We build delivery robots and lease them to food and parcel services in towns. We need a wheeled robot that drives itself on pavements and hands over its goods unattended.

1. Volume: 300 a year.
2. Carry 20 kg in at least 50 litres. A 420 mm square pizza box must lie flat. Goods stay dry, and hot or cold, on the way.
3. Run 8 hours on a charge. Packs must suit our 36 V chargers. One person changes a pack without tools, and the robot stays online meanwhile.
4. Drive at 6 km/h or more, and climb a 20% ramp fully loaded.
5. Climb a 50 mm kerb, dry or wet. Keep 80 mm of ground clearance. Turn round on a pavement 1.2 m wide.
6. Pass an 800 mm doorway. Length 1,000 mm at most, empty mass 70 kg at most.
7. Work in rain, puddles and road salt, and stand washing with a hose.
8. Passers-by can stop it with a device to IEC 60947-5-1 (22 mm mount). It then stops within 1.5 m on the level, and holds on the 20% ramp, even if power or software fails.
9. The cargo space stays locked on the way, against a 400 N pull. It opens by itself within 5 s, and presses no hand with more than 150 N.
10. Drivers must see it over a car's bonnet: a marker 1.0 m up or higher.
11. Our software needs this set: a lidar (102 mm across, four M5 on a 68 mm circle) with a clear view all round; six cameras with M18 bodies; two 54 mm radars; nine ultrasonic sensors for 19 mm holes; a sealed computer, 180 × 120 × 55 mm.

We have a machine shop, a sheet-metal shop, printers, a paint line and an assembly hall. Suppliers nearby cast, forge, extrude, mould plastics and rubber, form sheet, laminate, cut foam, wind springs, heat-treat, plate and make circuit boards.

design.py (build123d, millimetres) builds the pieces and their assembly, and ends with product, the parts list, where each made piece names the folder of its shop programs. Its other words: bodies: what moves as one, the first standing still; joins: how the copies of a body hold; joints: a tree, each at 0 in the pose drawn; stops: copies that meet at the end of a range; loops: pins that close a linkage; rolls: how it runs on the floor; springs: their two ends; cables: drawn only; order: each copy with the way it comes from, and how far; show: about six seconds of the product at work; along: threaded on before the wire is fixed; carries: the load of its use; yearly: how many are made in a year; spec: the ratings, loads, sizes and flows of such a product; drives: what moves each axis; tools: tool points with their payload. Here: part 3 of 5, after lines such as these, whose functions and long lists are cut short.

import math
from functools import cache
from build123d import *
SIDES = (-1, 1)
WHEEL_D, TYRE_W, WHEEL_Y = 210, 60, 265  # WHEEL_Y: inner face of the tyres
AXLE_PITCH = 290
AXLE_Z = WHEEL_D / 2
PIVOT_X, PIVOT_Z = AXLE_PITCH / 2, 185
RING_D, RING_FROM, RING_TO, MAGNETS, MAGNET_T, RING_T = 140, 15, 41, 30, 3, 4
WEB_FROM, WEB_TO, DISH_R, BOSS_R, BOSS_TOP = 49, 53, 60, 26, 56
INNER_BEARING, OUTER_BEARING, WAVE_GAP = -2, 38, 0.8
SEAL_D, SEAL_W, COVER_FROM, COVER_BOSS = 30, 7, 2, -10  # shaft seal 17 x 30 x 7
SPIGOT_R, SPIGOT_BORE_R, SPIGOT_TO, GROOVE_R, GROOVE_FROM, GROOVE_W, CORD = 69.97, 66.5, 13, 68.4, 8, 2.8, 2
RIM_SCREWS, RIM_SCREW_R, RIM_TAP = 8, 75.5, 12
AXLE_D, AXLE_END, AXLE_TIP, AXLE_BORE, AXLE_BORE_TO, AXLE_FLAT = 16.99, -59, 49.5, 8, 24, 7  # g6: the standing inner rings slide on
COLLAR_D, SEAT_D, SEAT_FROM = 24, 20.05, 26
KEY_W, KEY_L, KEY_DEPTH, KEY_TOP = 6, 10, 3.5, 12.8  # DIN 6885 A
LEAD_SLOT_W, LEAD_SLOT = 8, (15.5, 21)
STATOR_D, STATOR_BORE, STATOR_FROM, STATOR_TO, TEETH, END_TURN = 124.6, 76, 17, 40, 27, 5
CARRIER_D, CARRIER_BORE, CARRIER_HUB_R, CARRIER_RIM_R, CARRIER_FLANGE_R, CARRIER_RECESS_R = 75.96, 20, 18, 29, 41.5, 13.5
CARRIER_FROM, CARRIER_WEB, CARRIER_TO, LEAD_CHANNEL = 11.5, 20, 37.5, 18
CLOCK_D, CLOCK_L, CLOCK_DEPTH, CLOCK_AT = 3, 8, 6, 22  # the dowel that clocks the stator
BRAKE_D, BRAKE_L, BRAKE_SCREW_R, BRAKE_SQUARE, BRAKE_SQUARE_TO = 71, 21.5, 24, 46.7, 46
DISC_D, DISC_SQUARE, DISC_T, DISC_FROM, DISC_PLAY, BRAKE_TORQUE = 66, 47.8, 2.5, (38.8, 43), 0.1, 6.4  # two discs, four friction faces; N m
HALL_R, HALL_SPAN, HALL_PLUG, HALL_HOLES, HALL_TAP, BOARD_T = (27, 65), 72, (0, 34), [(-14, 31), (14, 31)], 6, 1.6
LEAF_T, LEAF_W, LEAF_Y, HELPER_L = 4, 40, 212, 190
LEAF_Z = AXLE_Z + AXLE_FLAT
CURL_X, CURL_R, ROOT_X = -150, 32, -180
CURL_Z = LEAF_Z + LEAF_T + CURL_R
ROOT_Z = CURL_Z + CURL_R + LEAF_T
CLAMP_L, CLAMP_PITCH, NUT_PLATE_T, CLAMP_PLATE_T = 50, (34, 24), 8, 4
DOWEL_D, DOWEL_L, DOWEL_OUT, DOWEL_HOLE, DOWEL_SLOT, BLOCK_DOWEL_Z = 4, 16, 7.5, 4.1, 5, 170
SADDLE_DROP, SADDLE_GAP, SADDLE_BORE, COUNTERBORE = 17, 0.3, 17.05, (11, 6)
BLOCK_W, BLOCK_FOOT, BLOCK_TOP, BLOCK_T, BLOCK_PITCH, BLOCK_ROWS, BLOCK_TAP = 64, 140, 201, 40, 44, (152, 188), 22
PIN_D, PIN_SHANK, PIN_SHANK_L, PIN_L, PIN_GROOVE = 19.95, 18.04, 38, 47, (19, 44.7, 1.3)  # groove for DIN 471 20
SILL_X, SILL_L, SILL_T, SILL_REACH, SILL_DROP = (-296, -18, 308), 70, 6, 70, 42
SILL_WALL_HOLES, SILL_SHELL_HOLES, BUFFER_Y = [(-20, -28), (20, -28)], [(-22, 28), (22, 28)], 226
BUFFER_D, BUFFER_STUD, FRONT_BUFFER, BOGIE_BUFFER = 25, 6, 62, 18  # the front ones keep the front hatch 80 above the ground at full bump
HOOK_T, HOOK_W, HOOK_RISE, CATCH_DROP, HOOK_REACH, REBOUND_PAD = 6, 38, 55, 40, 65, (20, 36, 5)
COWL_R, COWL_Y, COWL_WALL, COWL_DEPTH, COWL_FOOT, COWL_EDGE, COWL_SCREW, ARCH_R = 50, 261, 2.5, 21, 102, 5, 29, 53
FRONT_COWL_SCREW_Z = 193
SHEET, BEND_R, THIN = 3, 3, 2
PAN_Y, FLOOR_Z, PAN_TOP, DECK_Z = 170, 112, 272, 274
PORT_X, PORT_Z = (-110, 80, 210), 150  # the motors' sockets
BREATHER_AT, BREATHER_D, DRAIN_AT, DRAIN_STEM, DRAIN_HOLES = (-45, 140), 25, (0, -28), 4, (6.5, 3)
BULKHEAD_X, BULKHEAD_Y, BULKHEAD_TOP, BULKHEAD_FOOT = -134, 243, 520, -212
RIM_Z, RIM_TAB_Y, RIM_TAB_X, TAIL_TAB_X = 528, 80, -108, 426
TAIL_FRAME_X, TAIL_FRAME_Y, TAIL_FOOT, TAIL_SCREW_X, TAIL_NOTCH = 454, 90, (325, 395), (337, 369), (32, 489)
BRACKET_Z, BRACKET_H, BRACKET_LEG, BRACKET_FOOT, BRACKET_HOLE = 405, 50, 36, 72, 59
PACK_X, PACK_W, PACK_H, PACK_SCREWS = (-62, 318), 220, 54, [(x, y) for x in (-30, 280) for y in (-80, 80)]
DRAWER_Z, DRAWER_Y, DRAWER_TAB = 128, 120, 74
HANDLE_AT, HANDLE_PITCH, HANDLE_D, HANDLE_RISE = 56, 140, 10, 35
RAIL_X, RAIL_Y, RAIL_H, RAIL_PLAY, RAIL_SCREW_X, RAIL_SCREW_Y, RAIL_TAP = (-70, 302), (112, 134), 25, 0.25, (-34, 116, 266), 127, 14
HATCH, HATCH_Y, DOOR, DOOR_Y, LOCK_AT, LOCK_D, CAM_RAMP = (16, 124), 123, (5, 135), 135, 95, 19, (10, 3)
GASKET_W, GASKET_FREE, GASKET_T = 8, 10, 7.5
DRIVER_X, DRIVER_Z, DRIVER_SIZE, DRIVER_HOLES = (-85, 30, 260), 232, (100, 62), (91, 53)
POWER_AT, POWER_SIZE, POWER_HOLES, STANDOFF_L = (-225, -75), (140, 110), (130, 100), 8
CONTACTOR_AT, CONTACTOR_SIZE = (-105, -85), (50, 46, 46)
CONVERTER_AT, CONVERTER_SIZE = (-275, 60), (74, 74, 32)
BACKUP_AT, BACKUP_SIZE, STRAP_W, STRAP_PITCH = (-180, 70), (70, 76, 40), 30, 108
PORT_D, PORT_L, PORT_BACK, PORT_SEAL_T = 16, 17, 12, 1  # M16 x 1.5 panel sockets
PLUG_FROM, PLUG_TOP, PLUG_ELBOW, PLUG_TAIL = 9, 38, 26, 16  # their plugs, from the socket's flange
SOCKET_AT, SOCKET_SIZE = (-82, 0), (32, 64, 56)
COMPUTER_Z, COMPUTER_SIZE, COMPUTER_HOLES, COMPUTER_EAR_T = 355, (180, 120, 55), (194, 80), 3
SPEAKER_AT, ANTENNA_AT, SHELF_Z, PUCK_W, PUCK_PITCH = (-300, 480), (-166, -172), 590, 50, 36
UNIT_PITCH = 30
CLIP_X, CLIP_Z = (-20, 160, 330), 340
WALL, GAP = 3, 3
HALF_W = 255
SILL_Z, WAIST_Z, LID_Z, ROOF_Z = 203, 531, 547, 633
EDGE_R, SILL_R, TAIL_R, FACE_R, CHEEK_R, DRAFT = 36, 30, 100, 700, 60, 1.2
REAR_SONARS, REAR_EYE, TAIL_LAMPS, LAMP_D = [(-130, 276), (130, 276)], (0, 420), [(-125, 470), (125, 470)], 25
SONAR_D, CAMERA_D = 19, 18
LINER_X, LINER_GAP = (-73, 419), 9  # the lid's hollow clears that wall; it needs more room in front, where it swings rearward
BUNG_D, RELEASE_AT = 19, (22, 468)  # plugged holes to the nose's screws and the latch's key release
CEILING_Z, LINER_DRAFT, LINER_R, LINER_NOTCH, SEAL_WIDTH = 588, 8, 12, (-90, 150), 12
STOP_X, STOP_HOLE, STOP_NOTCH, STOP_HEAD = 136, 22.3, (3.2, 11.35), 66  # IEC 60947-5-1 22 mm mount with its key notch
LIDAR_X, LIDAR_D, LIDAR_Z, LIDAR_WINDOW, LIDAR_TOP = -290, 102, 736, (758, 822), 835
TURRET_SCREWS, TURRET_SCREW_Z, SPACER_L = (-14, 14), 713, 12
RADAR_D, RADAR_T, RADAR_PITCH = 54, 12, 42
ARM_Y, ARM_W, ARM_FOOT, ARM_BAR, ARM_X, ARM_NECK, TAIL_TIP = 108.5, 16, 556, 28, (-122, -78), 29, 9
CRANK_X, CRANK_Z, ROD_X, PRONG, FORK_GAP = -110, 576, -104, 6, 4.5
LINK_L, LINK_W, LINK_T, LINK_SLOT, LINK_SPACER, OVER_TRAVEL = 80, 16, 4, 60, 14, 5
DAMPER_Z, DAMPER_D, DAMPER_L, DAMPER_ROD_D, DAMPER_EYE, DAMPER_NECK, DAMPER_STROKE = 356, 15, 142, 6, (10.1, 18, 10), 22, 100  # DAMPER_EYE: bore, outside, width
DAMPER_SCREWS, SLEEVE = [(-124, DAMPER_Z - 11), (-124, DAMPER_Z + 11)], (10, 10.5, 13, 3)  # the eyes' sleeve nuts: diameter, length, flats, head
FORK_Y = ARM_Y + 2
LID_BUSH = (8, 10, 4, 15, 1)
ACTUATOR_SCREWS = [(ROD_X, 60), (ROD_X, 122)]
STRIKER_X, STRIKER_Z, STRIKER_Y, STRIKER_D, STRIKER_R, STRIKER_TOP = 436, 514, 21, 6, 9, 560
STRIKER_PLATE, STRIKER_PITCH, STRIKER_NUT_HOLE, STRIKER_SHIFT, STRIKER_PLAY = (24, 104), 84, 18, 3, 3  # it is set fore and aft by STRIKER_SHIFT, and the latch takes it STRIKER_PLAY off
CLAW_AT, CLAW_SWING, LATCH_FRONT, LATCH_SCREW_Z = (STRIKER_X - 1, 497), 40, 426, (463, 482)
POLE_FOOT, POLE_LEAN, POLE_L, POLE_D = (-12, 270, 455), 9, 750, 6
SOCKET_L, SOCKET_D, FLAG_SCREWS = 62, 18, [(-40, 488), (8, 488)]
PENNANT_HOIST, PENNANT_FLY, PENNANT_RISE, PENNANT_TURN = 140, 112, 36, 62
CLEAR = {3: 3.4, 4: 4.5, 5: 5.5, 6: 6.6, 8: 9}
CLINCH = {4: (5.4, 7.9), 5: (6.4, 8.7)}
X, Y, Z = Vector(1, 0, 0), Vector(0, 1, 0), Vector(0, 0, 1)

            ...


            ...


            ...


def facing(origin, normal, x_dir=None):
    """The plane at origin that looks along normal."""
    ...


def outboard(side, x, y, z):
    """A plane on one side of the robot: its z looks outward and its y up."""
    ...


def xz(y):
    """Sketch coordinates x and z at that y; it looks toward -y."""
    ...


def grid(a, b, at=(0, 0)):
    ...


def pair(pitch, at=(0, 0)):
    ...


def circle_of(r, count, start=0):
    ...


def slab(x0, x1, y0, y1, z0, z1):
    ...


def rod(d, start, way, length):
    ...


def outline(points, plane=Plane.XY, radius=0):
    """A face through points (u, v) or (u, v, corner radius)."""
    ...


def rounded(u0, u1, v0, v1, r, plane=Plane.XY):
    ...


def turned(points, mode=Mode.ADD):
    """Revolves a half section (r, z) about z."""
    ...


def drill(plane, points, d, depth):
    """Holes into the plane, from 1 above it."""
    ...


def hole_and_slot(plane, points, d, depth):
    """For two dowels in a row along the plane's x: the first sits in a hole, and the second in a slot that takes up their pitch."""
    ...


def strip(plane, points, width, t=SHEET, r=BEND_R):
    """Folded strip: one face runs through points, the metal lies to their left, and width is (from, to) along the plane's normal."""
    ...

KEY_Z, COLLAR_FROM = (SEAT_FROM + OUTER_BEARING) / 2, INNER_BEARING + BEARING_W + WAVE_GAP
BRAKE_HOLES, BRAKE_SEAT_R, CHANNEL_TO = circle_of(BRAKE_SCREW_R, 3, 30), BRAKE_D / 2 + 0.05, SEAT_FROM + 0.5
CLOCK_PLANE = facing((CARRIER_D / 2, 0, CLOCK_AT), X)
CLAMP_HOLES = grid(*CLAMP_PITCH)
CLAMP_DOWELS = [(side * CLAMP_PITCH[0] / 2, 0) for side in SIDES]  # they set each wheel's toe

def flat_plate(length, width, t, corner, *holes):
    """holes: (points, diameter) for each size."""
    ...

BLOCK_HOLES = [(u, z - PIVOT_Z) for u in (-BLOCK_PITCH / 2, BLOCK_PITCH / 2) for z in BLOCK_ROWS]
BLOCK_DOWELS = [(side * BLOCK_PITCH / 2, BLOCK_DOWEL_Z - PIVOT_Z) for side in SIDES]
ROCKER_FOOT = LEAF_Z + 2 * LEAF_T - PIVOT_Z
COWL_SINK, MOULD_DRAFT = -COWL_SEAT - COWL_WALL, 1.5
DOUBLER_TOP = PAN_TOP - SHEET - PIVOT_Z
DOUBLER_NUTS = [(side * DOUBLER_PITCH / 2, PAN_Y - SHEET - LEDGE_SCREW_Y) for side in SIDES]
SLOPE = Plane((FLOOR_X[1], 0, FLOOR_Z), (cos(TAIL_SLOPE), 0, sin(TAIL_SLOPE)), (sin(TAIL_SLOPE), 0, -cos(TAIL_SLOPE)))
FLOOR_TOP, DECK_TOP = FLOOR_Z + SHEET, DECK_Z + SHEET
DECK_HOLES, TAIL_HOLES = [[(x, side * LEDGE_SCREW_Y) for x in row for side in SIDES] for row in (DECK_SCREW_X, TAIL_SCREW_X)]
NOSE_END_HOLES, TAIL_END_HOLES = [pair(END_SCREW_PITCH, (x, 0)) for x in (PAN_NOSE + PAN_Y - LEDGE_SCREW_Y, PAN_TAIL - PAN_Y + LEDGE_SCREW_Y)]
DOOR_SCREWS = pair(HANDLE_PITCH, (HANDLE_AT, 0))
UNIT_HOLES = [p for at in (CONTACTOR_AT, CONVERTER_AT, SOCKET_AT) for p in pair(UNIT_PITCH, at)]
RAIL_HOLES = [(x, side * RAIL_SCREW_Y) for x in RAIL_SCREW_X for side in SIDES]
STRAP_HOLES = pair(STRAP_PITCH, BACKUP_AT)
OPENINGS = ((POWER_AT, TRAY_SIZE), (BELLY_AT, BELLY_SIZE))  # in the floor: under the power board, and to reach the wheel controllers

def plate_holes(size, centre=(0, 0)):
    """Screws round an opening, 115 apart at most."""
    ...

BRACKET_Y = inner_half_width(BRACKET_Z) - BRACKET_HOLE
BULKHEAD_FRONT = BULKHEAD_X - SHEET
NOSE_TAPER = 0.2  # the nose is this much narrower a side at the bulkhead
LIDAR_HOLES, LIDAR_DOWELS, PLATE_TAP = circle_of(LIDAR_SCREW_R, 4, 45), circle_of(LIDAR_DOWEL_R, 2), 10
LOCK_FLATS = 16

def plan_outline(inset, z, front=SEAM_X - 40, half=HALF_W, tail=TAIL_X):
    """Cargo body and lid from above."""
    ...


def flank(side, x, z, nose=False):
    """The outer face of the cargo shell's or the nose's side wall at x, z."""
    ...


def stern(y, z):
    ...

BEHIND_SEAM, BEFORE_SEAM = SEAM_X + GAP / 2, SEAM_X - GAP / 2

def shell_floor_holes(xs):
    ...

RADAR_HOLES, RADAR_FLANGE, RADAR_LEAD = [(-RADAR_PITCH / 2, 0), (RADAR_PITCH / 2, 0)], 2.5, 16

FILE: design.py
@cache
def make_damper_bracket():
    """On the bulkhead's back; its lug lies in the plane of the left arm."""
    high = DAMPER_SCREWS[1][1] - DAMPER_SCREWS[0][1] + 18
    with BuildPart() as bracket:
        add(strip(Plane.XY, [(BULKHEAD_X + SHEET, DAMPER_SCREWS[0][0] - 9), (BULKHEAD_X + SHEET, -ARM_Y - SHEET), (CRANK_X + 10, -ARM_Y - SHEET)], (DAMPER_Z - high / 2, DAMPER_Z + high / 2)))
        drill(Plane.YZ.offset(BULKHEAD_X + SHEET), DAMPER_SCREWS, CLEAR[5], SHEET)
        drill(xz(-ARM_Y - SHEET), [(CRANK_X, DAMPER_Z)], CLEAR[6], SHEET)
    return bracket.part


@cache
def make_striker():
    """A U-bolt; its bar lies along y through the origin."""
    rise = STRIKER_TOP - STRIKER_Z
    with BuildPart() as striker:
        with BuildLine() as path:
            FilletPolyline((0, -STRIKER_Y, rise), (0, -STRIKER_Y, 0), (0, STRIKER_Y, 0), (0, STRIKER_Y, rise), radius=STRIKER_R)
        with BuildSketch(Plane((0, -STRIKER_Y, rise))):
            Circle(STRIKER_D / 2)
        sweep(path=path.line)
    return striker.part


@cache
def make_striker_plate():
    """It comes off from below with the striker; the striker's nuts set its height, and the slots its place fore and aft."""
    with BuildPart() as plate:
        add(flat_plate(*STRIKER_PLATE, SHEET, 6, (pair(2 * STRIKER_Y), CLEAR[6])))
        with BuildSketch():
            with Locations(*pair(STRIKER_PITCH)):
                SlotCenterToCenter(2 * STRIKER_SHIFT, CLEAR[5])
        extrude(amount=SHEET, mode=Mode.SUBTRACT)
    return plate.part


POLE = Plane(POLE_FOOT, (cos(POLE_LEAN), 0, sin(POLE_LEAN)), (-sin(POLE_LEAN), 0, cos(POLE_LEAN)))
FLAG_SEAT = flank(1, sum(p[0] for p in FLAG_SCREWS) / 2, FLAG_SCREWS[0][1])
FLAG_PITCH, FLAG_FOOT_T = FLAG_SCREWS[1][0] - FLAG_SCREWS[0][0], 5


@cache
def make_flag_socket():
    pole = Plane(FLAG_SEAT.location.inverse() * POLE.location)
    with BuildPart() as socket:
        extrude(rounded(-FLAG_PITCH / 2 - 9, FLAG_PITCH / 2 + 9, -22, 22, 9), FLAG_FOOT_T)
        add(Solid.make_loft([rounded(-5, 5, -pole.origin.Z + 2, 0, 0, Plane(pole.origin + pole.z_dir * h, pole.x_dir, pole.z_dir)).outer_wire() for h in (15, 51)]))
        add(rod(SOCKET_D, pole.origin - pole.z_dir * 4, pole.z_dir, SOCKET_L + 4))
        add(rod(POLE_D + 0.2, pole.origin, pole.z_dir, SOCKET_L), mode=Mode.SUBTRACT)
        drill(Plane.XY.offset(FLAG_FOOT_T), [(-FLAG_PITCH / 2, 0), (FLAG_PITCH / 2, 0)], CLEAR[5], FLAG_FOOT_T)
    return socket.part


# ---------------------------------------------------------------- bought parts

CAP_HEADS = {4: (7, 4, 3), 5: (8.5, 5, 4), 6: (10, 6, 5), 8: (13, 8, 6)}  # ISO 4762: head, height, key
BUTTON_HEADS = {3: (5.7, 1.65, 2), 4: (7.6, 2.2, 2.5), 5: (9.5, 2.75, 3), 6: (10.5, 3.3, 4)}  # ISO 7380


def hexagon(flats, z0, z1, mode=Mode.ADD):
    extrude(outline(circle_of(flats / 2 / cos(30), 6), Plane.XY.offset(z0)), z1 - z0, mode=mode)


@cache
def make_screw(standard, d, length):
    r, tip = d / 2, 0.1 * d
    with BuildPart() as screw:
        if standard == "TAPPING":
            turned([(0, -length), (0.3, -length), (r, 0.8 * d - length), (r, 0), (2.75, 0), (2.75, 1.3), (1.8, 2.4), (0, 2.4)])
            add([slab(-1.4, 1.4, -0.3, 0.3, 1, 3), slab(-0.3, 0.3, -1.4, 1.4, 1, 3)], mode=Mode.SUBTRACT)
        else:
            head, high, key = (CAP_HEADS if standard == "ISO4762" else BUTTON_HEADS)[d]
            crown = [(head / 2, high), (0, high)] if standard == "ISO4762" else [(head / 2, 0.15 * high), (0.42 * head, 0.55 * high), (0.3 * head, 0.9 * high), (0.26 * head, high), (0, high)]
            turned([(0, -length), (r - tip, -length), (r, tip - length), (r, 0), (head / 2, 0), *crown])
            hexagon(key, 0.4 * high, high, Mode.SUBTRACT)
    return screw.part


@cache
def make_ring(bore, outside, z0, z1):
    """Washers, bearing rings, standoffs and pins."""
    with BuildPart() as ring:
        turned([(bore / 2, z0), (outside / 2, z0), (outside / 2, z1), (bore / 2, z1)])
    return ring.part


@cache
def make_stepped(bore, *steps):
    """Round parts, as steps of (diameter, from, to)."""
    with BuildPart() as part:
        turned([(bore / 2, steps[0][1]), *[(d / 2, z) for d, z0, z1 in steps for z in (z0, z1)], (bore / 2, steps[-1][2])])
    return part.part


@cache
def make_nut(d, flats, high):
    with BuildPart() as nut:
        hexagon(flats, 0, high)
        drill(Plane.XY.offset(high), [(0, 0)], d, high)
    return nut.part


def make_clinch_nut(size):
    return make_stepped(size, (CLINCH[size][0], -0.9, 0), (CLINCH[size][1], 0, 2))


def make_bush(bore, outside, length, flange, t):
    return make_stepped(bore, (outside, t - length, 0), (flange, 0, t))


@cache
def make_clip(groove, outside, t, mouth):
    with BuildPart() as clip:
        add(make_ring(groove, outside, 0, t))
        add(slab(-mouth / 2, mouth / 2, 0, outside, 0, t), mode=Mode.SUBTRACT)
    return clip.part


@cache
def make_o_ring():
    with BuildPart() as ring:
        Torus(GROOVE_R + CORD / 2 - 0.05, CORD / 2)
    return ring.part


@cache
def make_key():
    with BuildPart() as key:
        with BuildSketch(xz(CARRIER_BORE / 2 - KEY_DEPTH)):
            SlotOverall(KEY_L, KEY_W, rotation=90)
        extrude(amount=-KEY_W)
    return key.part


TOOTH_W, YOKE_R, SHOE_R, COIL_W = 6, 43, 59.5, 10


@cache
def make_stator_core():
    with BuildPart() as core:
        with BuildSketch(Plane.XY.offset(STATOR_FROM)):
            Circle(STATOR_D / 2)
            Circle(SHOE_R, mode=Mode.SUBTRACT)
            with PolarLocations(SHOE_R, TEETH, 180 / TEETH):
                Rectangle(10, 2.2, mode=Mode.SUBTRACT)
            with PolarLocations((YOKE_R + SHOE_R) / 2, TEETH):
                Rectangle(SHOE_R - YOKE_R + 2, TOOTH_W)
            Circle(YOKE_R)
            Circle(STATOR_BORE / 2, mode=Mode.SUBTRACT)
            with Locations((STATOR_BORE / 2, 0)):
                Rectangle(2 * (CLOCK_L - CLOCK_DEPTH) + 0.4, CLOCK_D + 0.06, mode=Mode.SUBTRACT)
        extrude(amount=STATOR_TO - STATOR_FROM)
    return core.part


@cache
def make_winding():
    inner, outer, high = YOKE_R + 1.5, SHOE_R - 1.5, STATOR_TO - STATOR_FROM
    with BuildPart() as coil:
        extrude(rounded(-COIL_W / 2, COIL_W / 2, STATOR_FROM - END_TURN, STATOR_TO + END_TURN, 3, Plane.YZ.offset(inner)), outer - inner)
        add(slab(0, SHOE_R, -TOOTH_W / 2, TOOTH_W / 2, STATOR_FROM, STATOR_FROM + high), mode=Mode.SUBTRACT)
    with BuildPart() as winding:
        with PolarLocations(0, TEETH):
            add(coil.part)
        add(make_ring(2 * inner - 4, 2 * inner + 4, STATOR_FROM - END_TURN, STATOR_FROM - END_TURN + 2))
    return winding.part


@cache
def make_magnet_ring():
    iron = RING_D / 2 - RING_T
    with BuildPart() as ring:
        with BuildSketch(Plane.XY.offset(RING_FROM)):
            Circle(iron)
            with PolarLocations(iron, MAGNETS):
                Rectangle(4 * MAGNET_T, 1.5, mode=Mode.SUBTRACT)
            Circle(iron - MAGNET_T, mode=Mode.SUBTRACT)
        extrude(amount=RING_TO - RING_FROM)
        add(make_ring(2 * iron - 0.4, RING_D - 0.06, RING_FROM, RING_TO))
    return ring.part


BRAKE_TAP = 9


@cache
def make_brake():
    """Coil, springs, armature, middle plate and end plate, drawn lifted."""
    r, bore, mouth, end = BRAKE_D / 2, CARRIER_HUB_R + 0.5, BOSS_R + 1.5, SEAT_FROM + BRAKE_L
    with BuildPart() as brake:
        turned([(bore, SEAT_FROM), (r, SEAT_FROM), (r, end), (mouth, end), (mouth, OUTER_BEARING - 1), (bore, OUTER_BEARING - 1)])
        add([rod(DISC_D + 1, (0, 0, low - DISC_PLAY), Z, DISC_T + 2 * DISC_PLAY) for low in DISC_FROM], mode=Mode.SUBTRACT)
        drill(facing((0, 0, SEAT_FROM), -Z, -X), BRAKE_HOLES, 4, BRAKE_TAP)
    return brake.part


@cache
def make_brake_disc():
    with BuildPart() as disc:
        with BuildSketch() as hole:
            Circle(BOSS_R + 0.8)
            Rectangle(DISC_SQUARE, DISC_SQUARE, mode=Mode.INTERSECT)
        add(make_ring(0, DISC_D, 0, DISC_T))
        extrude(hole.sketch, DISC_T, mode=Mode.SUBTRACT)
    return disc.part


@cache
def make_buffer(high):
    """A domed rubber stop that hangs from z = 0 on its M6 stud."""
    r = BUFFER_D / 2
    with BuildPart() as stop:
        turned([(0, BUFFER_STUD), (3, BUFFER_STUD), (3, 0), (r, 0), (r, -high, r - 0.5), (0, -high)])
    return stop.part


@cache
def make_panel_socket():
    """It goes into its hole from inside the bay, so that no plug has to pass the hole; its flange bears at z = 0."""
    r = PORT_D / 2
    with BuildPart() as socket:
        turned([(0, -PORT_BACK), (r - 0.5, -PORT_BACK), (r - 0.5, 0), (r, 0), (r, PORT_L - 0.5), (r - 0.5, PORT_L), (0, PORT_L)])
        hexagon(20, -3.5, 0)
    return socket.part


@cache
def make_cable_plug(angled):
    """About its socket's flange; the angled one's cable leaves along x."""
    r = PORT_D / 2
    back = [(r - 1, PLUG_ELBOW + 5, 3), (0, PLUG_ELBOW + 5)] if angled else [(r - 1, PLUG_TOP - 6), (4, PLUG_TOP), (0, PLUG_TOP)]
    with BuildPart() as plug:
        turned([(0, PORT_L + 0.5), (r, PORT_L + 0.5), (r, PLUG_FROM), (r + 2, PLUG_FROM), (r + 2, PORT_L + 2.5), (r - 1, PORT_L + 3.5), *back])
        if angled:
            add(rod(9, (0, 0, PLUG_ELBOW), X, PLUG_TAIL))
    return plug.part


BREATHER_L = 11


@cache
def make_breather():
    """A membrane under a cap; its flange bears at z = 0."""
    r = BREATHER_D / 2
    with BuildPart() as breather:
        turned([(r - 3, -BREATHER_L), (r, -BREATHER_L), (r, 0), (r + 2.5, 0), (r + 2.5, 11, 3), (0, 11), (0, 7), (r - 3, 7)])
        hexagon(BREATHER_D + 6, 0, 4)
    return breather.part

@cache
def make_drain_valve():
    """Its umbrella lies under the tray, at z = 0."""
    r = DRAIN_STEM / 2 + 0.1
    with BuildPart() as valve:
        turned([(0, -2), (3, -2), (10, -0.6), (10, 0), (r, 0), (r, SHEET + 0.1), (r + 0.6, SHEET + 0.1), (1, SHEET + 3), (0, SHEET + 3)])
    return valve.part


@cache
def make_case(length, width, high, holes, size, corner=5, fins=0):
    """A housed unit that stands on z = 0, with tapped holes in its foot."""
    with BuildPart() as case:
        extrude(rounded(-length / 2, length / 2, -width / 2, width / 2, corner), high)
        chamfer(case.edges().group_by(Axis.Z)[-1], 1.5)
        if fins:
            with Locations((0, 0, high)), GridLocations((length - 24) / (fins - 1), 1, fins, 1):
                Box(5, width + 2, 14, mode=Mode.SUBTRACT)
        if holes:
            drill(facing((0, 0, 0), -Z, -X), holes, size, CASE_TAP)
    return case.part


@cache
def make_computer():
    with BuildPart() as computer:
        add(make_case(*COMPUTER_SIZE, (), 0, 6, 14))
        add(flat_plate(COMPUTER_HOLES[0] + 14, COMPUTER_HOLES[1] + 20, COMPUTER_EAR_T, 5, (grid(*COMPUTER_HOLES), CLEAR[4])))
    return computer.part


CASE_TAP, PLUG, PLUG_PLAY, PLUG_SPARE = 9, (12, 40, 24), 1.5, 3
CONTACT_D, CONTACT_L, CONTACT_PITCH = 5.7, 12, 20
PACK_L, PACK_MIDDLE = PACK_X[1] - PACK_X[0], sum(PACK_X) / 2
PACK_HOLES = tuple((x - PACK_MIDDLE, y) for x, y in PACK_SCREWS)
PLUG_Z = DRAWER_Z + SHEET + 20


@cache
def make_pack():
    with BuildPart() as pack:
        add(make_case(PACK_L, PACK_W, PACK_H, tuple((-x, y) for x, y in PACK_HOLES), 5, 8))
        z = PLUG_Z - DRAWER_Z - SHEET
        add(slab(-PACK_L / 2 - PLUG[0] - 4, -PACK_L / 2, -PLUG[1] / 2, PLUG[1] / 2, z - PLUG[2] / 2, z + PLUG[2] / 2))
        drill(facing((-PACK_L / 2 - PLUG[0] - 4, 0, z), -X, Z), pair(CONTACT_PITCH), CONTACT_D, CONTACT_L)
        extrude(rounded(-80, 80, -35, 35, 15, Plane.XY.offset(PACK_H)), -20, mode=Mode.SUBTRACT)
        add(slab(-82, 82, -12, 12, PACK_H - 3, PACK_H - 1))  # carrying strap
    return pack.part


@cache
def make_pack_socket():
    """Its two pins float behind a funnel, and the plug stops short of its floor."""
    face, z = SOCKET_SIZE[0] / 2, PLUG_Z - FLOOR_TOP
    floor, r = face - PLUG[0] - PLUG_SPARE, CONTACT_D / 2

    def mouth(x, play):
        return rounded(-PLUG[1] / 2 - play, PLUG[1] / 2 + play, z - PLUG[2] / 2 - play, z + PLUG[2] / 2 + play, 0, Plane.YZ.offset(x))
    with BuildPart() as socket:
        add(make_case(*SOCKET_SIZE, tuple(pair(UNIT_PITCH)), 5))
        loft([mouth(floor, PLUG_PLAY), mouth(face - 3, PLUG_PLAY), mouth(face, PLUG_PLAY + 3)], ruled=True, mode=Mode.SUBTRACT)
        for _, y in pair(CONTACT_PITCH):
            add([rod(CONTACT_D, (floor, y, z), X, CONTACT_L - 2), Solid.make_cone(r, r - PLUG_PLAY, 2, facing((floor + CONTACT_L - 2, y, z), X))])
    return socket.part


@cache
def make_backup_pack():
    """The strap lies in its waist."""
    length, width, high = BACKUP_SIZE
    with BuildPart() as pack:
        add(make_case(length, width + 10, high + THIN + 1, (), 0))
        add(slab(-STRAP_W / 2 - 0.1, STRAP_W / 2 + 0.1, -width, width, 0, 2 * high), mode=Mode.SUBTRACT)
        extrude(outline([(-width / 2 - 1.9, 0), (width / 2 + 1.9, 0), (width / 2 + 1.9, high, 2.5), (-width / 2 - 1.9, high, 2.5)], Plane.YZ), STRAP_W / 2 + 1, both=True)
    return pack.part


@cache
def make_door_gasket():
    # A thin-walled hollow profile, drawn solid at its free height
    def ring(grow):
        return rounded(HATCH[0] - grow, HATCH[1] + grow, -HATCH_Y - grow, HATCH_Y + grow, 3 + grow)
    with BuildPart() as gasket:
        extrude(ring(1 + GASKET_W), GASKET_FREE)
        extrude(ring(1), GASKET_FREE, mode=Mode.SUBTRACT)
    return gasket.part


@cache
def make_door_handle():
    w = HANDLE_PITCH / 2
    with BuildPart() as handle:
        with BuildLine() as path:
            FilletPolyline((0, -w, 0), (0, -w, HANDLE_RISE), (0, w, HANDLE_RISE), (0, w, 0), radius=1.5 * HANDLE_D)
        with BuildSketch(Plane((0, -w, 0))):
            Circle(HANDLE_D / 2)
        sweep(path=path.line)
        drill(facing((0, 0, 0), -Z), pair(HANDLE_PITCH), 5, CASE_TAP)
    return handle.part


LOCK_REACH = SHEET + GASKET_T + SHEET


@cache
def make_lock_barrel():
    """Its flange lies on the door at z = 0."""
    with BuildPart() as barrel:
        add(make_stepped(10, (LOCK_D, -LOCK_REACH + 0.2, 0), (24, 0, 4)))
        for side in SIDES:
            add(slab(-20, 20, side * LOCK_FLATS / 2, side * 20, -20, 0), mode=Mode.SUBTRACT)
    return barrel.part


CAM_T, CAM_SQUARE = 4, 7


@cache
def make_lock_plug():
    with BuildPart() as plug:
        add(rod(9.9, (0, 0, -LOCK_REACH), Z, LOCK_REACH + 6))
        extrude(rounded(-4, 4, -16, 16, 3, Plane.XY.offset(4.1)), 12)
        add(slab(-CAM_SQUARE / 2, CAM_SQUARE / 2, -CAM_SQUARE / 2, CAM_SQUARE / 2, -LOCK_REACH, 0.2 - LOCK_REACH - CAM_T))
        drill(facing((0, 0, -LOCK_REACH - CAM_T), -Z), [(0, 0)], 5, 11)
    return plug.part


@cache
def make_lock_cam():
    """The ramp on its leading edge draws the door onto its seal."""
    reach, lead, (run, rise) = HATCH[1] - LOCK_AT + 8, -11, CAM_RAMP
    with BuildPart() as cam:
        extrude(rounded(-8, reach, lead, 9, 4), -CAM_T)
        extrude(outline([(lead, 0), (lead, -rise), (lead + run, 0)], Plane.YZ.offset(LOCK_D / 2 + 2)), reach, dir=X, mode=Mode.SUBTRACT)
        with BuildSketch():
            Rectangle(CAM_SQUARE + 0.05, CAM_SQUARE + 0.05)
        extrude(amount=-CAM_T, mode=Mode.SUBTRACT)
    return cam.part


@cache
def make_spacer():
    with BuildPart() as spacer:
        hexagon(7, 0, SPACER_L)
        add(rod(4, (0, 0, 0), -Z, 6))
        drill(Plane.XY.offset(SPACER_L), [(0, 0)], 4, 8)
    return spacer.part


@cache
def make_camera():
    with BuildPart() as camera:
        turned([(0, -22), (CAMERA_D / 2, -22), (CAMERA_D / 2, 0), (11, 0), (11, 1.5), (7, 2), (4, 4), (0, 4.6)])
    return camera.part


def barbed(hole):
    """A rubber sleeve's section: tight in the hole, with a bead behind the wall."""
    r, back = hole / 2, -WALL - 0.3
    return [(r + 0.7, back - 1.5), (r + 0.7, back), (r + 0.2, back), (r + 0.2, 0)]


@cache
def make_sonar():
    with BuildPart() as sonar:
        turned([(0, -22), (8, -22), *barbed(SONAR_D), (11.5, 0), (11.5, 1), (10, 2), (7.5, 2), (7.5, 1.4), (0, 1.4)])
    return sonar.part


@cache
def make_bung(hole):
    with BuildPart() as bung:
        turned([(0, -2), (hole / 2 - 2.5, -2), (hole / 2 - 2.5, -WALL - 2.5), (hole / 2 - 1, -WALL - 2.5), *barbed(hole), (hole / 2 + 2.5, 0), (hole / 2 + 1.5, 1), (0, 1.2)])
    return bung.part


@cache
def make_tail_lamp():
    with BuildPart() as lamp:
        turned([(0, -12), (LAMP_D / 2 - 2, -12), *barbed(LAMP_D), (25, 0), (24, 3), (0, 5)])
    return lamp.part


@cache
def make_radar():
    with BuildPart() as radar:
        add(make_ring(0, RADAR_D, 0, RADAR_T))
        drill(Plane.XY.offset(RADAR_T), RADAR_HOLES, CLEAR[3], RADAR_T)
        drill(Plane.XY.offset(RADAR_T), RADAR_HOLES, 7, RADAR_T - RADAR_FLANGE)
    return radar.part


@cache
def make_lidar_base():
    low, high, top, r = LIDAR_WINDOW[0] - LIDAR_Z, LIDAR_WINDOW[1] - LIDAR_Z, LIDAR_TOP - LIDAR_Z, LIDAR_D / 2
    with BuildPart() as base:
        turned([(0, 0), (r, 0), (r, low), (15, low), (15, high), (r, high), (r, top - 2, 5), (25, top), (0, top)])
        under = facing((0, 0, 0), -Z)
        drill(under, LIDAR_HOLES, 5, CASE_TAP + 1)
        hole_and_slot(under, LIDAR_DOWELS, DOWEL_D + 0.05, 6)
    return base.part


def make_lidar_head():
    return make_ring(30.1, LIDAR_D - 1, LIDAR_WINDOW[0] - LIDAR_Z + 0.2, LIDAR_WINDOW[1] - LIDAR_Z - 0.2)


@cache
def make_stop_body():
    with BuildPart() as body:
        add(make_stepped(0, (21, -34, -12), (22, -12, 0), (38, 0, 8), (30, 8, 17)))
        add(rod(STOP_NOTCH[0] - 0.2, (STOP_NOTCH[1], 0, 0), -Z, WALL + THIN))
    return body.part


@cache
def make_stop_head():
    r = STOP_HEAD / 2
    with BuildPart() as head:
        turned([(0, 17), (r - 14, 17), (r, 24, 2), (r, 31, 4), (r - 16, 35, 30), (0, 35)])
    return head.part


LINK_LEAN = math.degrees(math.asin((ROD_X - CRANK_X) / LINK_L))
EYE_Z, ROD_D, ROD_FOOT, BLADE_L, TUBE_TOP = CRANK_Z - LINK_L * cos(LINK_LEAN), 18, 310, 13, 476


@cache
def make_actuator():
    """About the rod's axis, standing on z = 0."""
    motor = ACTUATOR_SCREWS[0][1] + 8 - FORK_Y
    with BuildPart() as actuator:
        extrude(rounded(-20, 20, motor - 22, 22, 10), 50)
        add([rod(30, (0, 0, 50), Z, TUBE_TOP - DECK_TOP - 50), rod(36, (0, motor, 50), Z, 80)])
        drill(Plane.XY.offset(TUBE_TOP - DECK_TOP), [(0, 0)], ROD_D + 0.1, TUBE_TOP - ROD_FOOT + OVER_TRAVEL)
        drill(facing((0, 0, 0), -Z, -X), [(0, y - FORK_Y) for _, y in ACTUATOR_SCREWS], 5, CASE_TAP + 1)
    return actuator.part


@cache
def make_actuator_rod():
    """About its eye. It stands where it takes the lid up, and retracts OVER_TRAVEL further, down the links' slots, so that it never props the shut lid."""
    with BuildPart() as bar:
        add(rod(ROD_D, (0, 0, ROD_FOOT - EYE_Z), Z, EYE_Z - ROD_FOOT - BLADE_L))
        extrude(outline([(-8, -BLADE_L), (8, -BLADE_L), (8, 8, 7), (-8, 8, 7)], Plane.XZ), FORK_GAP / 2 - 0.1, both=True)
        drill(xz(-FORK_GAP), [(0, 0)], LID_BUSH[1], 2 * FORK_GAP)
    return bar.part


DAMPER_SPARE = 5  # of its stroke, with the lid shut
DAMPER_FOOT = DAMPER_NECK + DAMPER_SPARE + 5


def damper_eye():
    bore, outside, width = DAMPER_EYE
    add(rod(outside, (0, -width / 2, 0), Y, width))
    drill(xz(-width / 2), [(0, 0)], bore, width)


@cache
def make_damper():
    """About its lower eye."""
    with BuildPart() as damper:
        add([rod(8, (0, 0, 0), Z, DAMPER_NECK), rod(DAMPER_D, (0, 0, DAMPER_NECK), Z, DAMPER_L)])
        damper_eye()
        drill(Plane.XY.offset(DAMPER_NECK + DAMPER_L), [(0, 0)], DAMPER_ROD_D + 0.1, DAMPER_NECK + DAMPER_L - DAMPER_FOOT + DAMPER_SPARE)
    return damper.part


@cache
def make_damper_rod():
    """About its eye."""
    with BuildPart() as bar:
        add([rod(DAMPER_ROD_D, (0, 0, 0), -Z, CRANK_Z - DAMPER_Z - DAMPER_FOOT), rod(8, (0, 0, 0), -Z, DAMPER_NECK)])
        damper_eye()
    return bar.part


@cache
def make_sleeve_nut():
    """The pivot of a damper's eye; its end bears at z = 0."""
    d, length, flats, head = SLEEVE
    with BuildPart() as nut:
        add(rod(d, (0, 0, 0), Z, length))
        hexagon(flats, length, length + head)
        drill(Plane.XY.offset(length + head), [(0, 0)], 6, length + head)
    return nut.part


LATCH_BACK = TAIL_FRAME_X - SHEET


@cache
def make_latch():
    """About the claw's pin."""
    (x, z), room = CLAW_AT, STRIKER_D / 2 + STRIKER_PLAY
    with BuildPart() as latch:
        add(slab(LATCH_FRONT - x, LATCH_BACK - x, -11, 11, 452 - z, RIM_Z - 2 - z))
        add(slab(LATCH_FRONT - x, LATCH_BACK - x, 0, RELEASE_AT[0] + 11, 452 - z, RELEASE_AT[1] + 14 - z))
        add(rod(12, (LATCH_BACK - x, RELEASE_AT[0], RELEASE_AT[1] - z), X, 10))  # key release
        add(slab(-7.5, 20, -3.1, 3.1, -9, 50), mode=Mode.SUBTRACT)
        mouth = [(-room, -5), (room + 1, -5), (room + 1, 3), (room + 6, RIM_Z - STRIKER_Z), (-room - 3, RIM_Z - STRIKER_Z), (-room, 5)]  # flared, to lead the striker in
        extrude(outline([(STRIKER_X - x + u, STRIKER_Z - z + v) for u, v in mouth], Plane.XZ), 20, both=True, mode=Mode.SUBTRACT)
        add(rod(6, (0, -4, 0), Y, 8))
        drill(Plane.YZ.offset(LATCH_BACK - x), [(0, h - z) for h in LATCH_SCREW_Z], 5, CASE_TAP + 1)
    return latch.part


@cache
def make_claw():
    """Its pin lies just ahead of the striker, so that a pull on the lid holds it shut; its nose draws the lid down."""
    bar = STRIKER_Z + STRIKER_D / 2 + 0.1 - CLAW_AT[1]
    throat = STRIKER_X + STRIKER_D / 2 + STRIKER_PLAY - CLAW_AT[0]
    with BuildPart() as claw:
        extrude(outline([(0, 0), (5, -4), (throat + 7, 6, 4), (throat + 7, bar + 7, 4), (-2, bar + 7), (-6, bar + 3), (-6, bar + 1.5), (-2, bar), (throat, bar), (throat, 10), (0, 6)], Plane.XZ), 3, both=True)
        add(rod(14, (0, -3, 0), Y, 6))
        drill(xz(-3), [(0, 0)], 6.06, 6)
    return claw.part


SEAL_SQUEEZE = 2


@cache
def make_lid_seal():
    """Round the rim and across the front of the cargo space."""
    # A thin-walled hollow profile, drawn solid at its free height
    high, front = LID_Z - WAIST_Z + SEAL_SQUEEZE, LINER_X[0] - 5
    with BuildPart() as seal:
        extrude(plan_outline(1, 0, BEHIND_SEAM), high)
        inside = 1 + SEAL_WIDTH
        extrude(plan_outline(inside, 0, front), high, mode=Mode.SUBTRACT)
        add(slab(BEHIND_SEAM, front - SEAL_WIDTH, inside - HALF_W, HALF_W - inside, 0, high), mode=Mode.SUBTRACT)
    return seal.part


@cache
def make_pennant():
    """Its sleeve stands on the pole, along z."""
    with BuildPart() as pennant:
        extrude(outline([(0, 0), (PENNANT_FLY, PENNANT_RISE - 4, 5), (PENNANT_FLY, PENNANT_HOIST + PENNANT_RISE - 10, 5), (0, PENNANT_HOIST)], Plane.XZ), 0.4, both=True)
        add(rod(POLE_D + 2, (0, 0, 0), Z, PENNANT_HOIST + 1))
        add(rod(POLE_D, (0, 0, 0), Z, PENNANT_HOIST), mode=Mode.SUBTRACT)
    return pennant.part


UNIT_TAPS, PUCK_TAPS = tuple(pair(UNIT_PITCH)), tuple(pair(PUCK_PITCH))


@cache
def make_thermal_pad():
    with BuildPart() as pad:
        add(slab(-38, 38, -12, 6, 0, STANDOFF_L - SHEET + 1))
    return pad.part


@cache
def make_slot_grommet():
    """Lines the axle's lead slot."""
    with BuildPart() as grommet:
        with BuildSketch(xz(COLLAR_D / 2 + 1)):
            with Locations((0, sum(LEAD_SLOT) / 2)):
                SlotCenterToCenter(LEAD_SLOT[1] - LEAD_SLOT[0], LEAD_SLOT_W + 0.4, rotation=90)
                SlotCenterToCenter(LEAD_SLOT[1] - LEAD_SLOT[0], LEAD_SLOT_W - 2, rotation=90, mode=Mode.SUBTRACT)
        extrude(amount=7)
    return grommet.part


CLIP_EYE = 6.5


@cache
def make_cable_clip():
    with BuildPart() as clip:
        extrude(rounded(-12.5, 12.5, -12.5, 12.5, 3), 2.5)
        extrude(rounded(-10.5, 10.5, 1, 2 * CLIP_EYE - 1.5, 1.5, Plane.YZ), 3, both=True)
        extrude(rounded(-9, 9, 3, 2 * CLIP_EYE - 3, 1, Plane.YZ), 3, both=True, mode=Mode.SUBTRACT)
    return clip.part


# ---------------------------------------------------------------- where each copy goes, and in which order

PLACES, BODIES, JOINS, ORDER, JOINTS, DRIVES, STOPS, SPRINGS, WHEELS = {}, {"frame": []}, [], [], [], [], [], [], []
HOME = Location()


def at(plane, u=0, v=0, w=0, turn=0):
    return (plane.location if isinstance(plane, Plane) else plane) * Location((u, v, w), (0, 0, turn))


def flipped(place):
    return place * Rot(180, 0, 0)


def way(place, local=Z):
    plane = Plane(place) if isinstance(place, Location) else place
    return plane.x_dir * local.X + plane.y_dir * local.Y + plane.z_dir * local.Z


def copy(piece, place, body="frame"):
    PLACES.setdefault(piece, []).append(place)
    name = f"{piece}-{len(PLACES[piece])}"
    BODIES.setdefault(body, []).append(name)
    return name


def put(steps, names, source=None, travel=0, then=(), **more):
    """then: further straight moves, on the way out."""
    step = {"put": [names] if isinstance(names, str) else names, **more}
    if then:
        step["path"] = [[round(v, 3) for v in move] for move in (source * travel, *then)]
    elif source is not None:
        step.update({"from": [round(v, 5) for v in source], "travel": travel})
    steps.append(step)
    return names


def fit(steps, piece, places, travel=0, body="frame", source=None, join=None, then=()):
    """Copies that come in along their own z, or from source; join is (copy, kind)."""
    places = places if isinstance(places, list) else [places]
    names = [copy(piece, p, body) for p in places]
    put(steps, names, (way(places[0]) if source is None else source) if travel else None, travel, then)
    if join:
        JOINS.extend([name, *join] for name in names)
    return names if len(names) > 1 else names[0]


def screws(steps, standard, d, length, plane, points, body="frame", then=()):
    name = {"ISO4762": "Cap screw M", "ISO7380": "Button screw M", "TAPPING": "Tapping screw "}[standard] + f"{d}x{length}"
    SCREWS[name] = (standard, d, length)
    return fit(steps, name, [at(plane, *p) for p in points], max(length + 12, 40 * bool(then)), body, then=then)


def clinch(steps, size, sheet, plane, points, body="frame", then=()):
    return fit(steps, f"Clinch nut M{size}", [at(plane, *p) for p in points], 6, body, join=(sheet, "press"), then=then)


def dowels(steps, piece, plane, points, body="frame"):
    """Pressed into the piece's face at plane."""
    fit(steps, "Long dowel", [at(plane, *p, DOWEL_OUT - DOWEL_L) for p in points], DOWEL_L, body, join=(piece, "press"))


def panel_sockets(steps, piece, seats, then=()):
    """Through a 3 mm wall whose inner face is at seats; returns the places of their flanges."""
    flanges = [at(seat, w=-PORT_SEAL_T) for seat in seats]
    fit(steps, "Socket seal", flanges, 30, source=-way(seats[0]), then=then)
    fit(steps, piece, flanges, 45, source=-way(seats[0]), then=then)
    fit(steps, "Socket nut", [at(seat, w=SHEET) for seat in seats], 20)
    return flanges


def group(steps, name, inner, source=None, travel=0, **more):
    steps.append({"group": name, "steps": inner})
    put(steps, "@" + name, source, travel, **more)


def hinge(name, on, point, axis, **more):
    JOINTS.append({"name": name, "type": "hinge", "on": on, "moves": name, "at": list(point), "axis": list(axis), **more})


def level(z, up=1):
    """The plane at height z, looking up or down; looking down, y is mirrored."""
    return Plane((0, 0, z), X, Z * up)


def below(points):
    return [(x, -y) for x, y in points]


SCREWS, OUT_OF_PAN = {}, [Z * 200]

# Pan
pan = fit(ORDER, "Pan", HOME)
pan_nose, pan_tail = [fit(ORDER, piece, HOME, 110, source=out, join=(pan, "weld")) for piece, out in (("Pan nose", -X), ("Pan tail", X))]  # TIG, before coating
for end, holes, inward in ((pan_nose, NOSE_END_HOLES, X), (pan_tail, TAIL_END_HOLES, -X)):
    clinch(ORDER, 5, end, level(PAN_TOP - SHEET, -1), holes, then=[inward * 40, *OUT_OF_PAN])
for side in SIDES:
    clinch(ORDER, 5, pan, level(PAN_TOP - SHEET, -1), [p for p in DECK_HOLES + TAIL_HOLES if p[1] * side > 0], then=[Y * side * 40, *OUT_OF_PAN])
clinch(ORDER, 5, pan, level(FLOOR_TOP), [p for centre, size in OPENINGS for p in plate_holes(size, centre)], then=[Z * 10, Y * 20, *OUT_OF_PAN])
for side in SIDES:
    for x in DRIVER_X:
        fit(ORDER, "Standoff", [flipped(at(outboard(side, x, PAN_Y, DRIVER_Z), *p)) for p in grid(*DRIVER_HOLES)], 14, source=Y * side, join=(pan, "press"))
    panel_sockets(ORDER, "Motor socket", [at(outboard(side, x, PAN_Y - SHEET, PORT_Z)) for x in PORT_X], OUT_OF_PAN)
    wall = outboard(side, BREATHER_AT[0], PAN_Y, BREATHER_AT[1])
    fit(ORDER, "Breather seal", at(wall), 15)
    fit(ORDER, "Breather", at(wall, w=PORT_SEAL_T), 25)
    fit(ORDER, "Breather nut", flipped(at(wall, w=-SHEET)), 50, then=OUT_OF_PAN)


def mount_block(side, x, name):
    """A block on the pan's wall, screwed from inside through a doubler that hangs on its dowels."""
    wall = outboard(side, x, PAN_Y, PIVOT_Z)
    inside = Plane(wall.origin - wall.z_dir * SHEET, -wall.x_dir, -wall.z_dir)
    steps = []
    post = fit(steps, "Doubler", at(inside))
    clinch(steps, 5, post, at(inside) * xz(DOUBLER_TOP - SHEET).location, DOUBLER_NUTS)
    group(ORDER, name + " doubler", steps, inside.z_dir, 60, then=OUT_OF_PAN)
    screws(ORDER, "ISO4762", 8, 25, inside.offset(SHEET), BLOCK_HOLES, then=[inside.z_dir * 20, *OUT_OF_PAN])


def build_wheel(side, x, name, carrier, plate=None):
    """A hub motor wheel, built on the bench and clamped under its leaf; plate: its nut plate, if that already lies there."""
    hub, out, steps = outboard(side, x, WHEEL_Y, AXLE_Z), Y * side, []
    inner = []
    axle = fit(inner, "Axle", at(hub), body=carrier)
    fit(inner, "Axle grommet", at(hub, w=AXLE_END), 15, carrier, -out, (axle, "press"))
    fit(inner, "Slot grommet", at(hub), 15, carrier, Z, (axle, "press"))
    fit(inner, "Key", at(hub, w=KEY_Z), 20, carrier, Z)
    cup = []
    spider = fit(cup, "Stator carrier", at(hub), body=carrier, join=(axle, "press"))
    fit(cup, "Short dowel", at(hub) * at(CLOCK_PLANE, w=-CLOCK_DEPTH), 12, carrier, join=(spider, "press"))
    put(cup, [copy("Brake", at(hub), carrier), *[copy("Brake disc", at(hub, w=w), name) for w in DISC_FROM]], out, 25)
    screws(cup, "ISO7380", 4, 12, flipped(at(hub, w=CARRIER_WEB)), below(BRAKE_HOLES), carrier)
    group(inner, name + " carrier", cup, out, 45)
    core, _ = put(inner, [copy("Stator core", at(hub), carrier), copy("Stator winding", at(hub), carrier)], out, 60)
    JOINS.append([core, spider, "glue"])
    fit(inner, "Hall board", at(hub, w=CARRIER_FROM - BOARD_T), 30, carrier, -out)
    screws(inner, "ISO7380", 3, 6, flipped(at(hub, w=CARRIER_FROM - BOARD_T)), below(HALL_HOLES), carrier)
    fit(inner, "Wave washer", at(hub, w=COLLAR_FROM - WAVE_GAP), 80, carrier, -out)

    def bearing(steps, housing, w, source):
        """Pressed in by its outer ring, before the axle comes."""
        _, outer = put(steps, [copy("Bearing inner ring", at(hub, w=w), carrier), copy("Bearing outer ring", at(hub, w=w), name)], source, 50)
        JOINS.append([outer, housing, "press"])
    shell = fit(steps, "Hub shell", at(hub), body=name)
    bearing(steps, shell, OUTER_BEARING, -out)
    fit(steps, "Wheel cap", at(hub, w=WEB_TO), 20, name, join=(shell, "glue"))
    fit(steps, "Magnet ring", at(hub), 50, name, -out, (shell, "glue"))
    tyre = fit(steps, "Tyre", at(hub), 70, name, -out, (shell, "press"))
    group(steps, name + " stator", inner, -out, 70)
    lid = []
    cover = fit(lid, "Hub cover", at(hub), body=name)
    bearing(lid, cover, INNER_BEARING, out)
    fit(lid, "Shaft seal", at(hub, w=COVER_BOSS + 0.5), 20, name, -out, (cover, "press"))
    put(lid, copy("O-ring", at(hub, w=GROOVE_FROM + GROOVE_W / 2), name), out, 15)
    group(steps, name + " cover", lid, -out, 85)
    screws(steps, "ISO7380", 4, 12, flipped(at(hub, w=COVER_FROM)), circle_of(RIM_SCREW_R, RIM_SCREWS), name)
    clamp = Pos(x, side * (LEAF_Y + LEAF_W / 2), AXLE_Z)
    saddle = fit(steps, "Axle clamp", clamp, 55, carrier, -out)
    dowels(steps, saddle, clamp * Pos(0, 0, AXLE_FLAT), CLAMP_DOWELS, carrier)
    group(ORDER, name, steps, -Z, 220)
    plate = plate or fit(ORDER, "Nut plate", clamp * Pos(0, 0, AXLE_FLAT + LEAF_T), 15, carrier, then=[X * (70 if x > 0 else -70), -Z * 200])
    screws(ORDER, "ISO4762", 6, 30, flipped(clamp * Pos(0, 0, COUNTERBORE[1] - SADDLE_DROP)), CLAMP_HOLES, carrier)
    hinge(name, carrier, hub.origin, -Y)
    # The six spring-applied brakes hold 366 N: 1.9 times what the loaded robot asks on a 20% slope, and 1.6 times with one of them out
    DRIVES.append({"joint": name, "by": [core, f"Magnet ring-{len(PLACES['Magnet ring'])}"], "rated": 5, "peak": 15, "speed": 1215, "brake": True})
    WHEELS.append([name, tyre])
    return plate


def meets_buffer(pivot, sill, high, sense, plate=NUT_PLATE_T):
    """The angle about pivot at which a nut plate reaches the dome of its bump stop."""
    r = BUFFER_D / 2
    dx, dz = abs(sill - pivot[0]), SILL_Z - SILL_T - high + r - pivot[1]
    reach = LEAF_Z + LEAF_T + plate - pivot[1] + r
    return round(sense * math.degrees(math.atan2(dz, dx) - math.asin(reach / math.hypot(dx, dz))), 1)


PAD_AT = (ROOT_X - HOOK_REACH + REBOUND_PAD[0] / 2 + 1, ROOT_Z - LEAF_T - CATCH_DROP + HOOK_T)


def meets_pad():
    """The angle about the curl at which the hook's tongue reaches the rebound pad's front edge."""
    dx, dz = CURL_X - PAD_AT[0] + REBOUND_PAD[0] / 2, PAD_AT[1] + REBOUND_PAD[2] - CURL_Z
    tongue = LEAF_Z + LEAF_T + HOOK_RISE - HOOK_T - CURL_Z
    return round(math.degrees(math.atan2(dz, dx) - math.asin(tongue / math.hypot(dx, dz))), 1)


LEAF_AT, MOTOR_PORT_Y = LEAF_Y + LEAF_W / 2, PAN_Y - SHEET - PORT_SEAL_T
PLUG_TAILS = (-Z, -X, X)  # the ways in which the motor cables leave their plugs
for side, hand in zip(SIDES, ("left", "right")):
    out, front, bogie = Y * side, f"{hand} front spring", f"{hand} bogie"
    buffers = []
    for x, piece in zip(SILL_X, ("Front bump stop", "Bogie bump stop", "Bogie bump stop")):
        wall = outboard(side, x, PAN_Y, SILL_Z)
        fit(ORDER, "Sill bracket", at(wall), 40)
        screws(ORDER, "ISO7380", 6, 10, flipped(at(wall, w=-SHEET)), below(SILL_WALL_HOLES), then=[X * math.copysign(30, -x), *OUT_OF_PAN])
        buffers.append(fit(ORDER, piece, Pos(x, side * BUFFER_Y, SILL_Z - SILL_T), 25, source=-Z))

    steps = []
    block = fit(steps, "Spring block", at(outboard(side, ROOT_X, PAN_Y, PIVOT_Z)))
    dowels(steps, block, flipped(at(outboard(side, ROOT_X, PAN_Y, PIVOT_Z))), below(BLOCK_DOWELS))
    dowels(steps, block, flipped(Pos(ROOT_X, side * LEAF_AT, ROOT_Z)), CLAMP_DOWELS)
    leaf = fit(steps, "Front leaf", Pos(CURL_X, side * LEAF_AT, CURL_Z), 10, source=-Z, then=[out * 60])
    catch = fit(steps, "Rebound catch", Pos(ROOT_X, side * LEAF_AT, ROOT_Z - LEAF_T) * Rot(0, 180, 0), 10, source=-Z, then=[out * 60])
    pad = fit(steps, "Rebound pad", Pos(PAD_AT[0], side * LEAF_AT, PAD_AT[1]), 20, join=(catch, "glue"))
    screws(steps, "ISO4762", 6, 25, Pos(ROOT_X, side * LEAF_AT, BLOCK_TOP - COUNTERBORE[1]), CLAMP_HOLES)
    group(ORDER, front + " unit", steps, out, 110)
    mount_block(side, ROOT_X, front)
    hook = fit(ORDER, "Rebound hook", Pos(-AXLE_PITCH, side * LEAF_AT, LEAF_Z + LEAF_T), 70, front, out)
    fit(ORDER, f"{hand.title()} spring cover", at(outboard(side, -PIVOT_X, COWL_Y, PIVOT_Z)), 40)
    screws(ORDER, "ISO7380", 4, 10, outboard(side, ROOT_X, COWL_Y - COWL_SINK, FRONT_COWL_SCREW_Z), [(0, 0)])

    steps, pivot = [], outboard(side, PIVOT_X, PAN_Y, PIVOT_Z)
    block = fit(steps, "Pivot block", at(pivot))
    dowels(steps, block, flipped(at(pivot)), below(BLOCK_DOWELS))
    fit(steps, "Pivot pin", at(pivot, w=BLOCK_T), 50, join=(block, "press"))
    group(ORDER, bogie + " pivot", steps, out, 100)
    mount_block(side, PIVOT_X, bogie)
    steps, face = [], LEAF_Y - PAN_Y
    rocker = fit(steps, "Rocker", at(pivot, w=face), body=bogie)
    fit(steps, "Pivot bush", flipped(at(pivot, w=face)), 25, bogie, join=(rocker, "press"))
    fit(steps, "Pivot bush", at(pivot, w=face + LEAF_W), 25, bogie, join=(rocker, "press"))
    dowels(steps, rocker, flipped(Pos(PIVOT_X, side * LEAF_AT, PIVOT_Z + ROCKER_FOOT)), CLAMP_DOWELS, bogie)
    fit(steps, "Helper leaf", Pos(PIVOT_X, side * LEAF_AT, LEAF_Z + LEAF_T), 20, bogie, -Z)
    fit(steps, "Bogie leaf", Pos(PIVOT_X, side * LEAF_AT, LEAF_Z), 20, bogie, -Z)
    fit(steps, "Clamp plate", Pos(PIVOT_X, side * LEAF_AT, LEAF_Z - CLAMP_PLATE_T), 20, bogie, -Z)
    screws(steps, "ISO4762", 6, 25, flipped(Pos(PIVOT_X, side * LEAF_AT, LEAF_Z - CLAMP_PLATE_T)), CLAMP_HOLES, bogie)
    group(ORDER, bogie + " unit", steps, out, 70)
    fit(ORDER, "Shim", at(pivot, w=BLOCK_T + PIN_GROOVE[1] - 1), 15)
    fit(ORDER, "Retaining ring", at(pivot, w=BLOCK_T + PIN_GROOVE[1] + 0.05), 15)
    fit(ORDER, "Bogie cover", at(pivot, w=COWL_Y - PAN_Y), 40, bogie)
    screws(ORDER, "ISO7380", 4, 10, pivot.offset(COWL_Y - PAN_Y - COWL_SINK), [(0, COWL_SCREW)], bogie)

    bump, rebound = meets_buffer((CURL_X, CURL_Z), SILL_X[0], FRONT_BUFFER, 1, HOOK_T), meets_pad()
    rock = [meets_buffer((PIVOT_X, PIVOT_Z), x, BOGIE_BUFFER, sense) for x, sense in zip(SILL_X[1:], (1, -1))]
    # The leaf bends along its length
    hinge(front, "frame", (CURL_X, side * LEAF_AT, CURL_Z), Y, range=[rebound, bump], flexes=leaf)
    STOPS.append({"joint": front, "at": rebound, "between": [hook, pad]})
    SPRINGS.append({"copy": leaf, "from": ["frame", [ROOT_X - CLAMP_L / 2, side * LEAF_AT, ROOT_Z - LEAF_T / 2]], "to": [front, [-AXLE_PITCH - CLAMP_L / 2, side * LEAF_AT, LEAF_Z + LEAF_T / 2]]})
    hinge(bogie, "frame", (PIVOT_X, side * LEAF_AT, PIVOT_Z), Y, range=rock[::-1], holds_by="load")
    for x, place, joint, stop, angle in zip((-AXLE_PITCH, 0, AXLE_PITCH), ("front", "middle", "rear"), (front, bogie, bogie), buffers, (bump, *rock)):
        STOPS.append({"joint": joint, "at": angle, "between": [build_wheel(side, x, f"{hand} {place} wheel", joint, hook if joint == front else None), stop]})
    for x, tail in zip(PORT_X, PLUG_TAILS):
        fit(ORDER, "Motor plug", at(facing((x, side * MOTOR_PORT_Y, PORT_Z), out, tail)), 12, then=[-Z * 100])

# Electronics bay
under_floor = level(FLOOR_Z, -1)

for side in SIDES:
    for x in DRIVER_X:
        wall = outboard(side, x, PAN_Y - SHEET, DRIVER_Z)
        board = Plane(wall.origin - wall.z_dir * (STANDOFF_L - SHEET), -wall.x_dir, -wall.z_dir)
        fit(ORDER, "Thermal pad", at(board, w=SHEET - STANDOFF_L), 40, join=(pan, "glue"), then=OUT_OF_PAN)
        fit(ORDER, "Wheel controller", at(board), 40, then=OUT_OF_PAN)
        screws(ORDER, "ISO7380", 3, 6, board.offset(BOARD_T), grid(*DRIVER_HOLES), then=OUT_OF_PAN)
    fit(ORDER, "Rail", Location((sum(RAIL_X) / 2, side * RAIL_Y[0], FLOOR_TOP), (0, 0, 90 - 90 * side)), 200)
screws(ORDER, "ISO7380", 5, 16, under_floor, RAIL_HOLES)
for piece, place in (("Contactor", CONTACTOR_AT), ("Converter", CONVERTER_AT), ("Pack socket", SOCKET_AT), ("Backup pack", BACKUP_AT)):
    fit(ORDER, piece, Pos(*place, FLOOR_TOP), 200)
screws(ORDER, "ISO7380", 5, 10, under_floor, below(UNIT_HOLES))
steps = []
strap = fit(steps, "Backup strap", Pos(*BACKUP_AT, FLOOR_TOP))
clinch(steps, 4, strap, level(FLOOR_TOP + THIN), STRAP_HOLES)
group(ORDER, "backup strap", steps, Z, 200)
screws(ORDER, "ISO7380", 4, 8, under_floor, below(STRAP_HOLES))  # the backup pack then comes out through the power tray's opening
fit(ORDER, "Door gasket", at(SLOPE), 20, join=(pan_tail, "glue"))

# Battery drawer
steps, door_face = [], SLOPE.offset(GASKET_T + SHEET)
drawer = fit(steps, "Drawer", HOME, body="drawer")
inner, lock = [], at(door_face, LOCK_AT)
fit(inner, "Battery door", at(SLOPE, w=GASKET_T), body="drawer")
put(inner, [copy("Lock barrel", lock, "drawer"), copy("Lock plug", lock, "lock")], door_face.z_dir, 30)
fit(inner, "Lock nut", flipped(lock * Pos(0, 0, -SHEET)), 15, "drawer")
group(steps, "door", inner, door_face.z_dir, 40)
fit(steps, "Door handle", at(door_face, HANDLE_AT), 20, "drawer")
screws(steps, "ISO7380", 5, 12, flipped(at(SLOPE, w=GASKET_T - SHEET)), DOOR_SCREWS, "drawer")
fit(steps, "Main pack", Pos(PACK_MIDDLE, 0, DRAWER_Z + SHEET), 80, "drawer")
screws(steps, "ISO7380", 5, 10, level(DRAWER_Z, -1), PACK_SCREWS, "drawer")
group(ORDER, "battery", steps, X, 560)
fit(ORDER, "Lock cam", lock * Pos(0, 0, -LOCK_REACH), 15, "lock", -door_face.z_dir, then=[-X * 40, *OUT_OF_PAN])
screws(ORDER, "ISO7380", 5, 8, flipped(lock * Pos(0, 0, -LOCK_REACH - CAM_T)), [(0, 0)], "lock", OUT_OF_PAN)


def bonded_nuts(steps, shell, places, body="frame"):
    return [fit(steps, "Bonded nut", p, 12, body, join=(shell, "glue")) for p in places]


def camera(steps, place, wall, piece="Fisheye camera"):
    fit(steps, piece, place, 40)
    fit(steps, "Camera nut", flipped(place * Pos(0, 0, -wall)), 22)


def bracket_place(side, nose):
    """Foot on the bulkhead, leg along the shell's wall."""
    return at(facing((BULKHEAD_FRONT if nose else BULKHEAD_X, side * (BRACKET_Y + (BRACKET_HOLE - NOSE_TAPER * nose) * cos(DRAFT)), BRACKET_Z - BRACKET_HOLE * sin(DRAFT)), X * (-1 if nose else 1), (0, side, -tan(DRAFT))))


# Cargo shell
steps = []
shell = fit(steps, "Cargo shell", HOME)
floor_screws = shell_floor_holes(SILL_X[1:])
bonded_nuts(steps, shell, [Pos(*p, SILL_Z + WALL) for p in floor_screws] + [flipped(at(flank(1, *p), w=-WALL)) for p in FLAG_SCREWS])
for side in SIDES:
    fit(steps, "Cargo bracket", bracket_place(side, False), 40, source=-Y * side, join=(shell, "glue"))
    fit(steps, "Cable clip", [flipped(at(flank(side, x, CLIP_Z), w=-WALL)) for x in CLIP_X], 30, join=(shell, "glue"))
fit(steps, "Ultrasonic sensor", [at(stern(*p)) for p in REAR_SONARS], 35, join=(shell, "snap"))
fit(steps, "Tail lamp", [at(stern(*p)) for p in TAIL_LAMPS], 25, join=(shell, "snap"))
fit(steps, "Bung", at(stern(*RELEASE_AT)), 15, join=(shell, "snap"))
group(ORDER, "cargo shell", steps, Z, 340)
screws(ORDER, "ISO7380", 5, 16, level(SILL_Z - SILL_T, -1), floor_screws)

# Deck, actuator, tail frame and latch
fit(ORDER, "Deck gasket", Pos(0, 0, PAN_TOP), 300, join=(pan, "glue"))
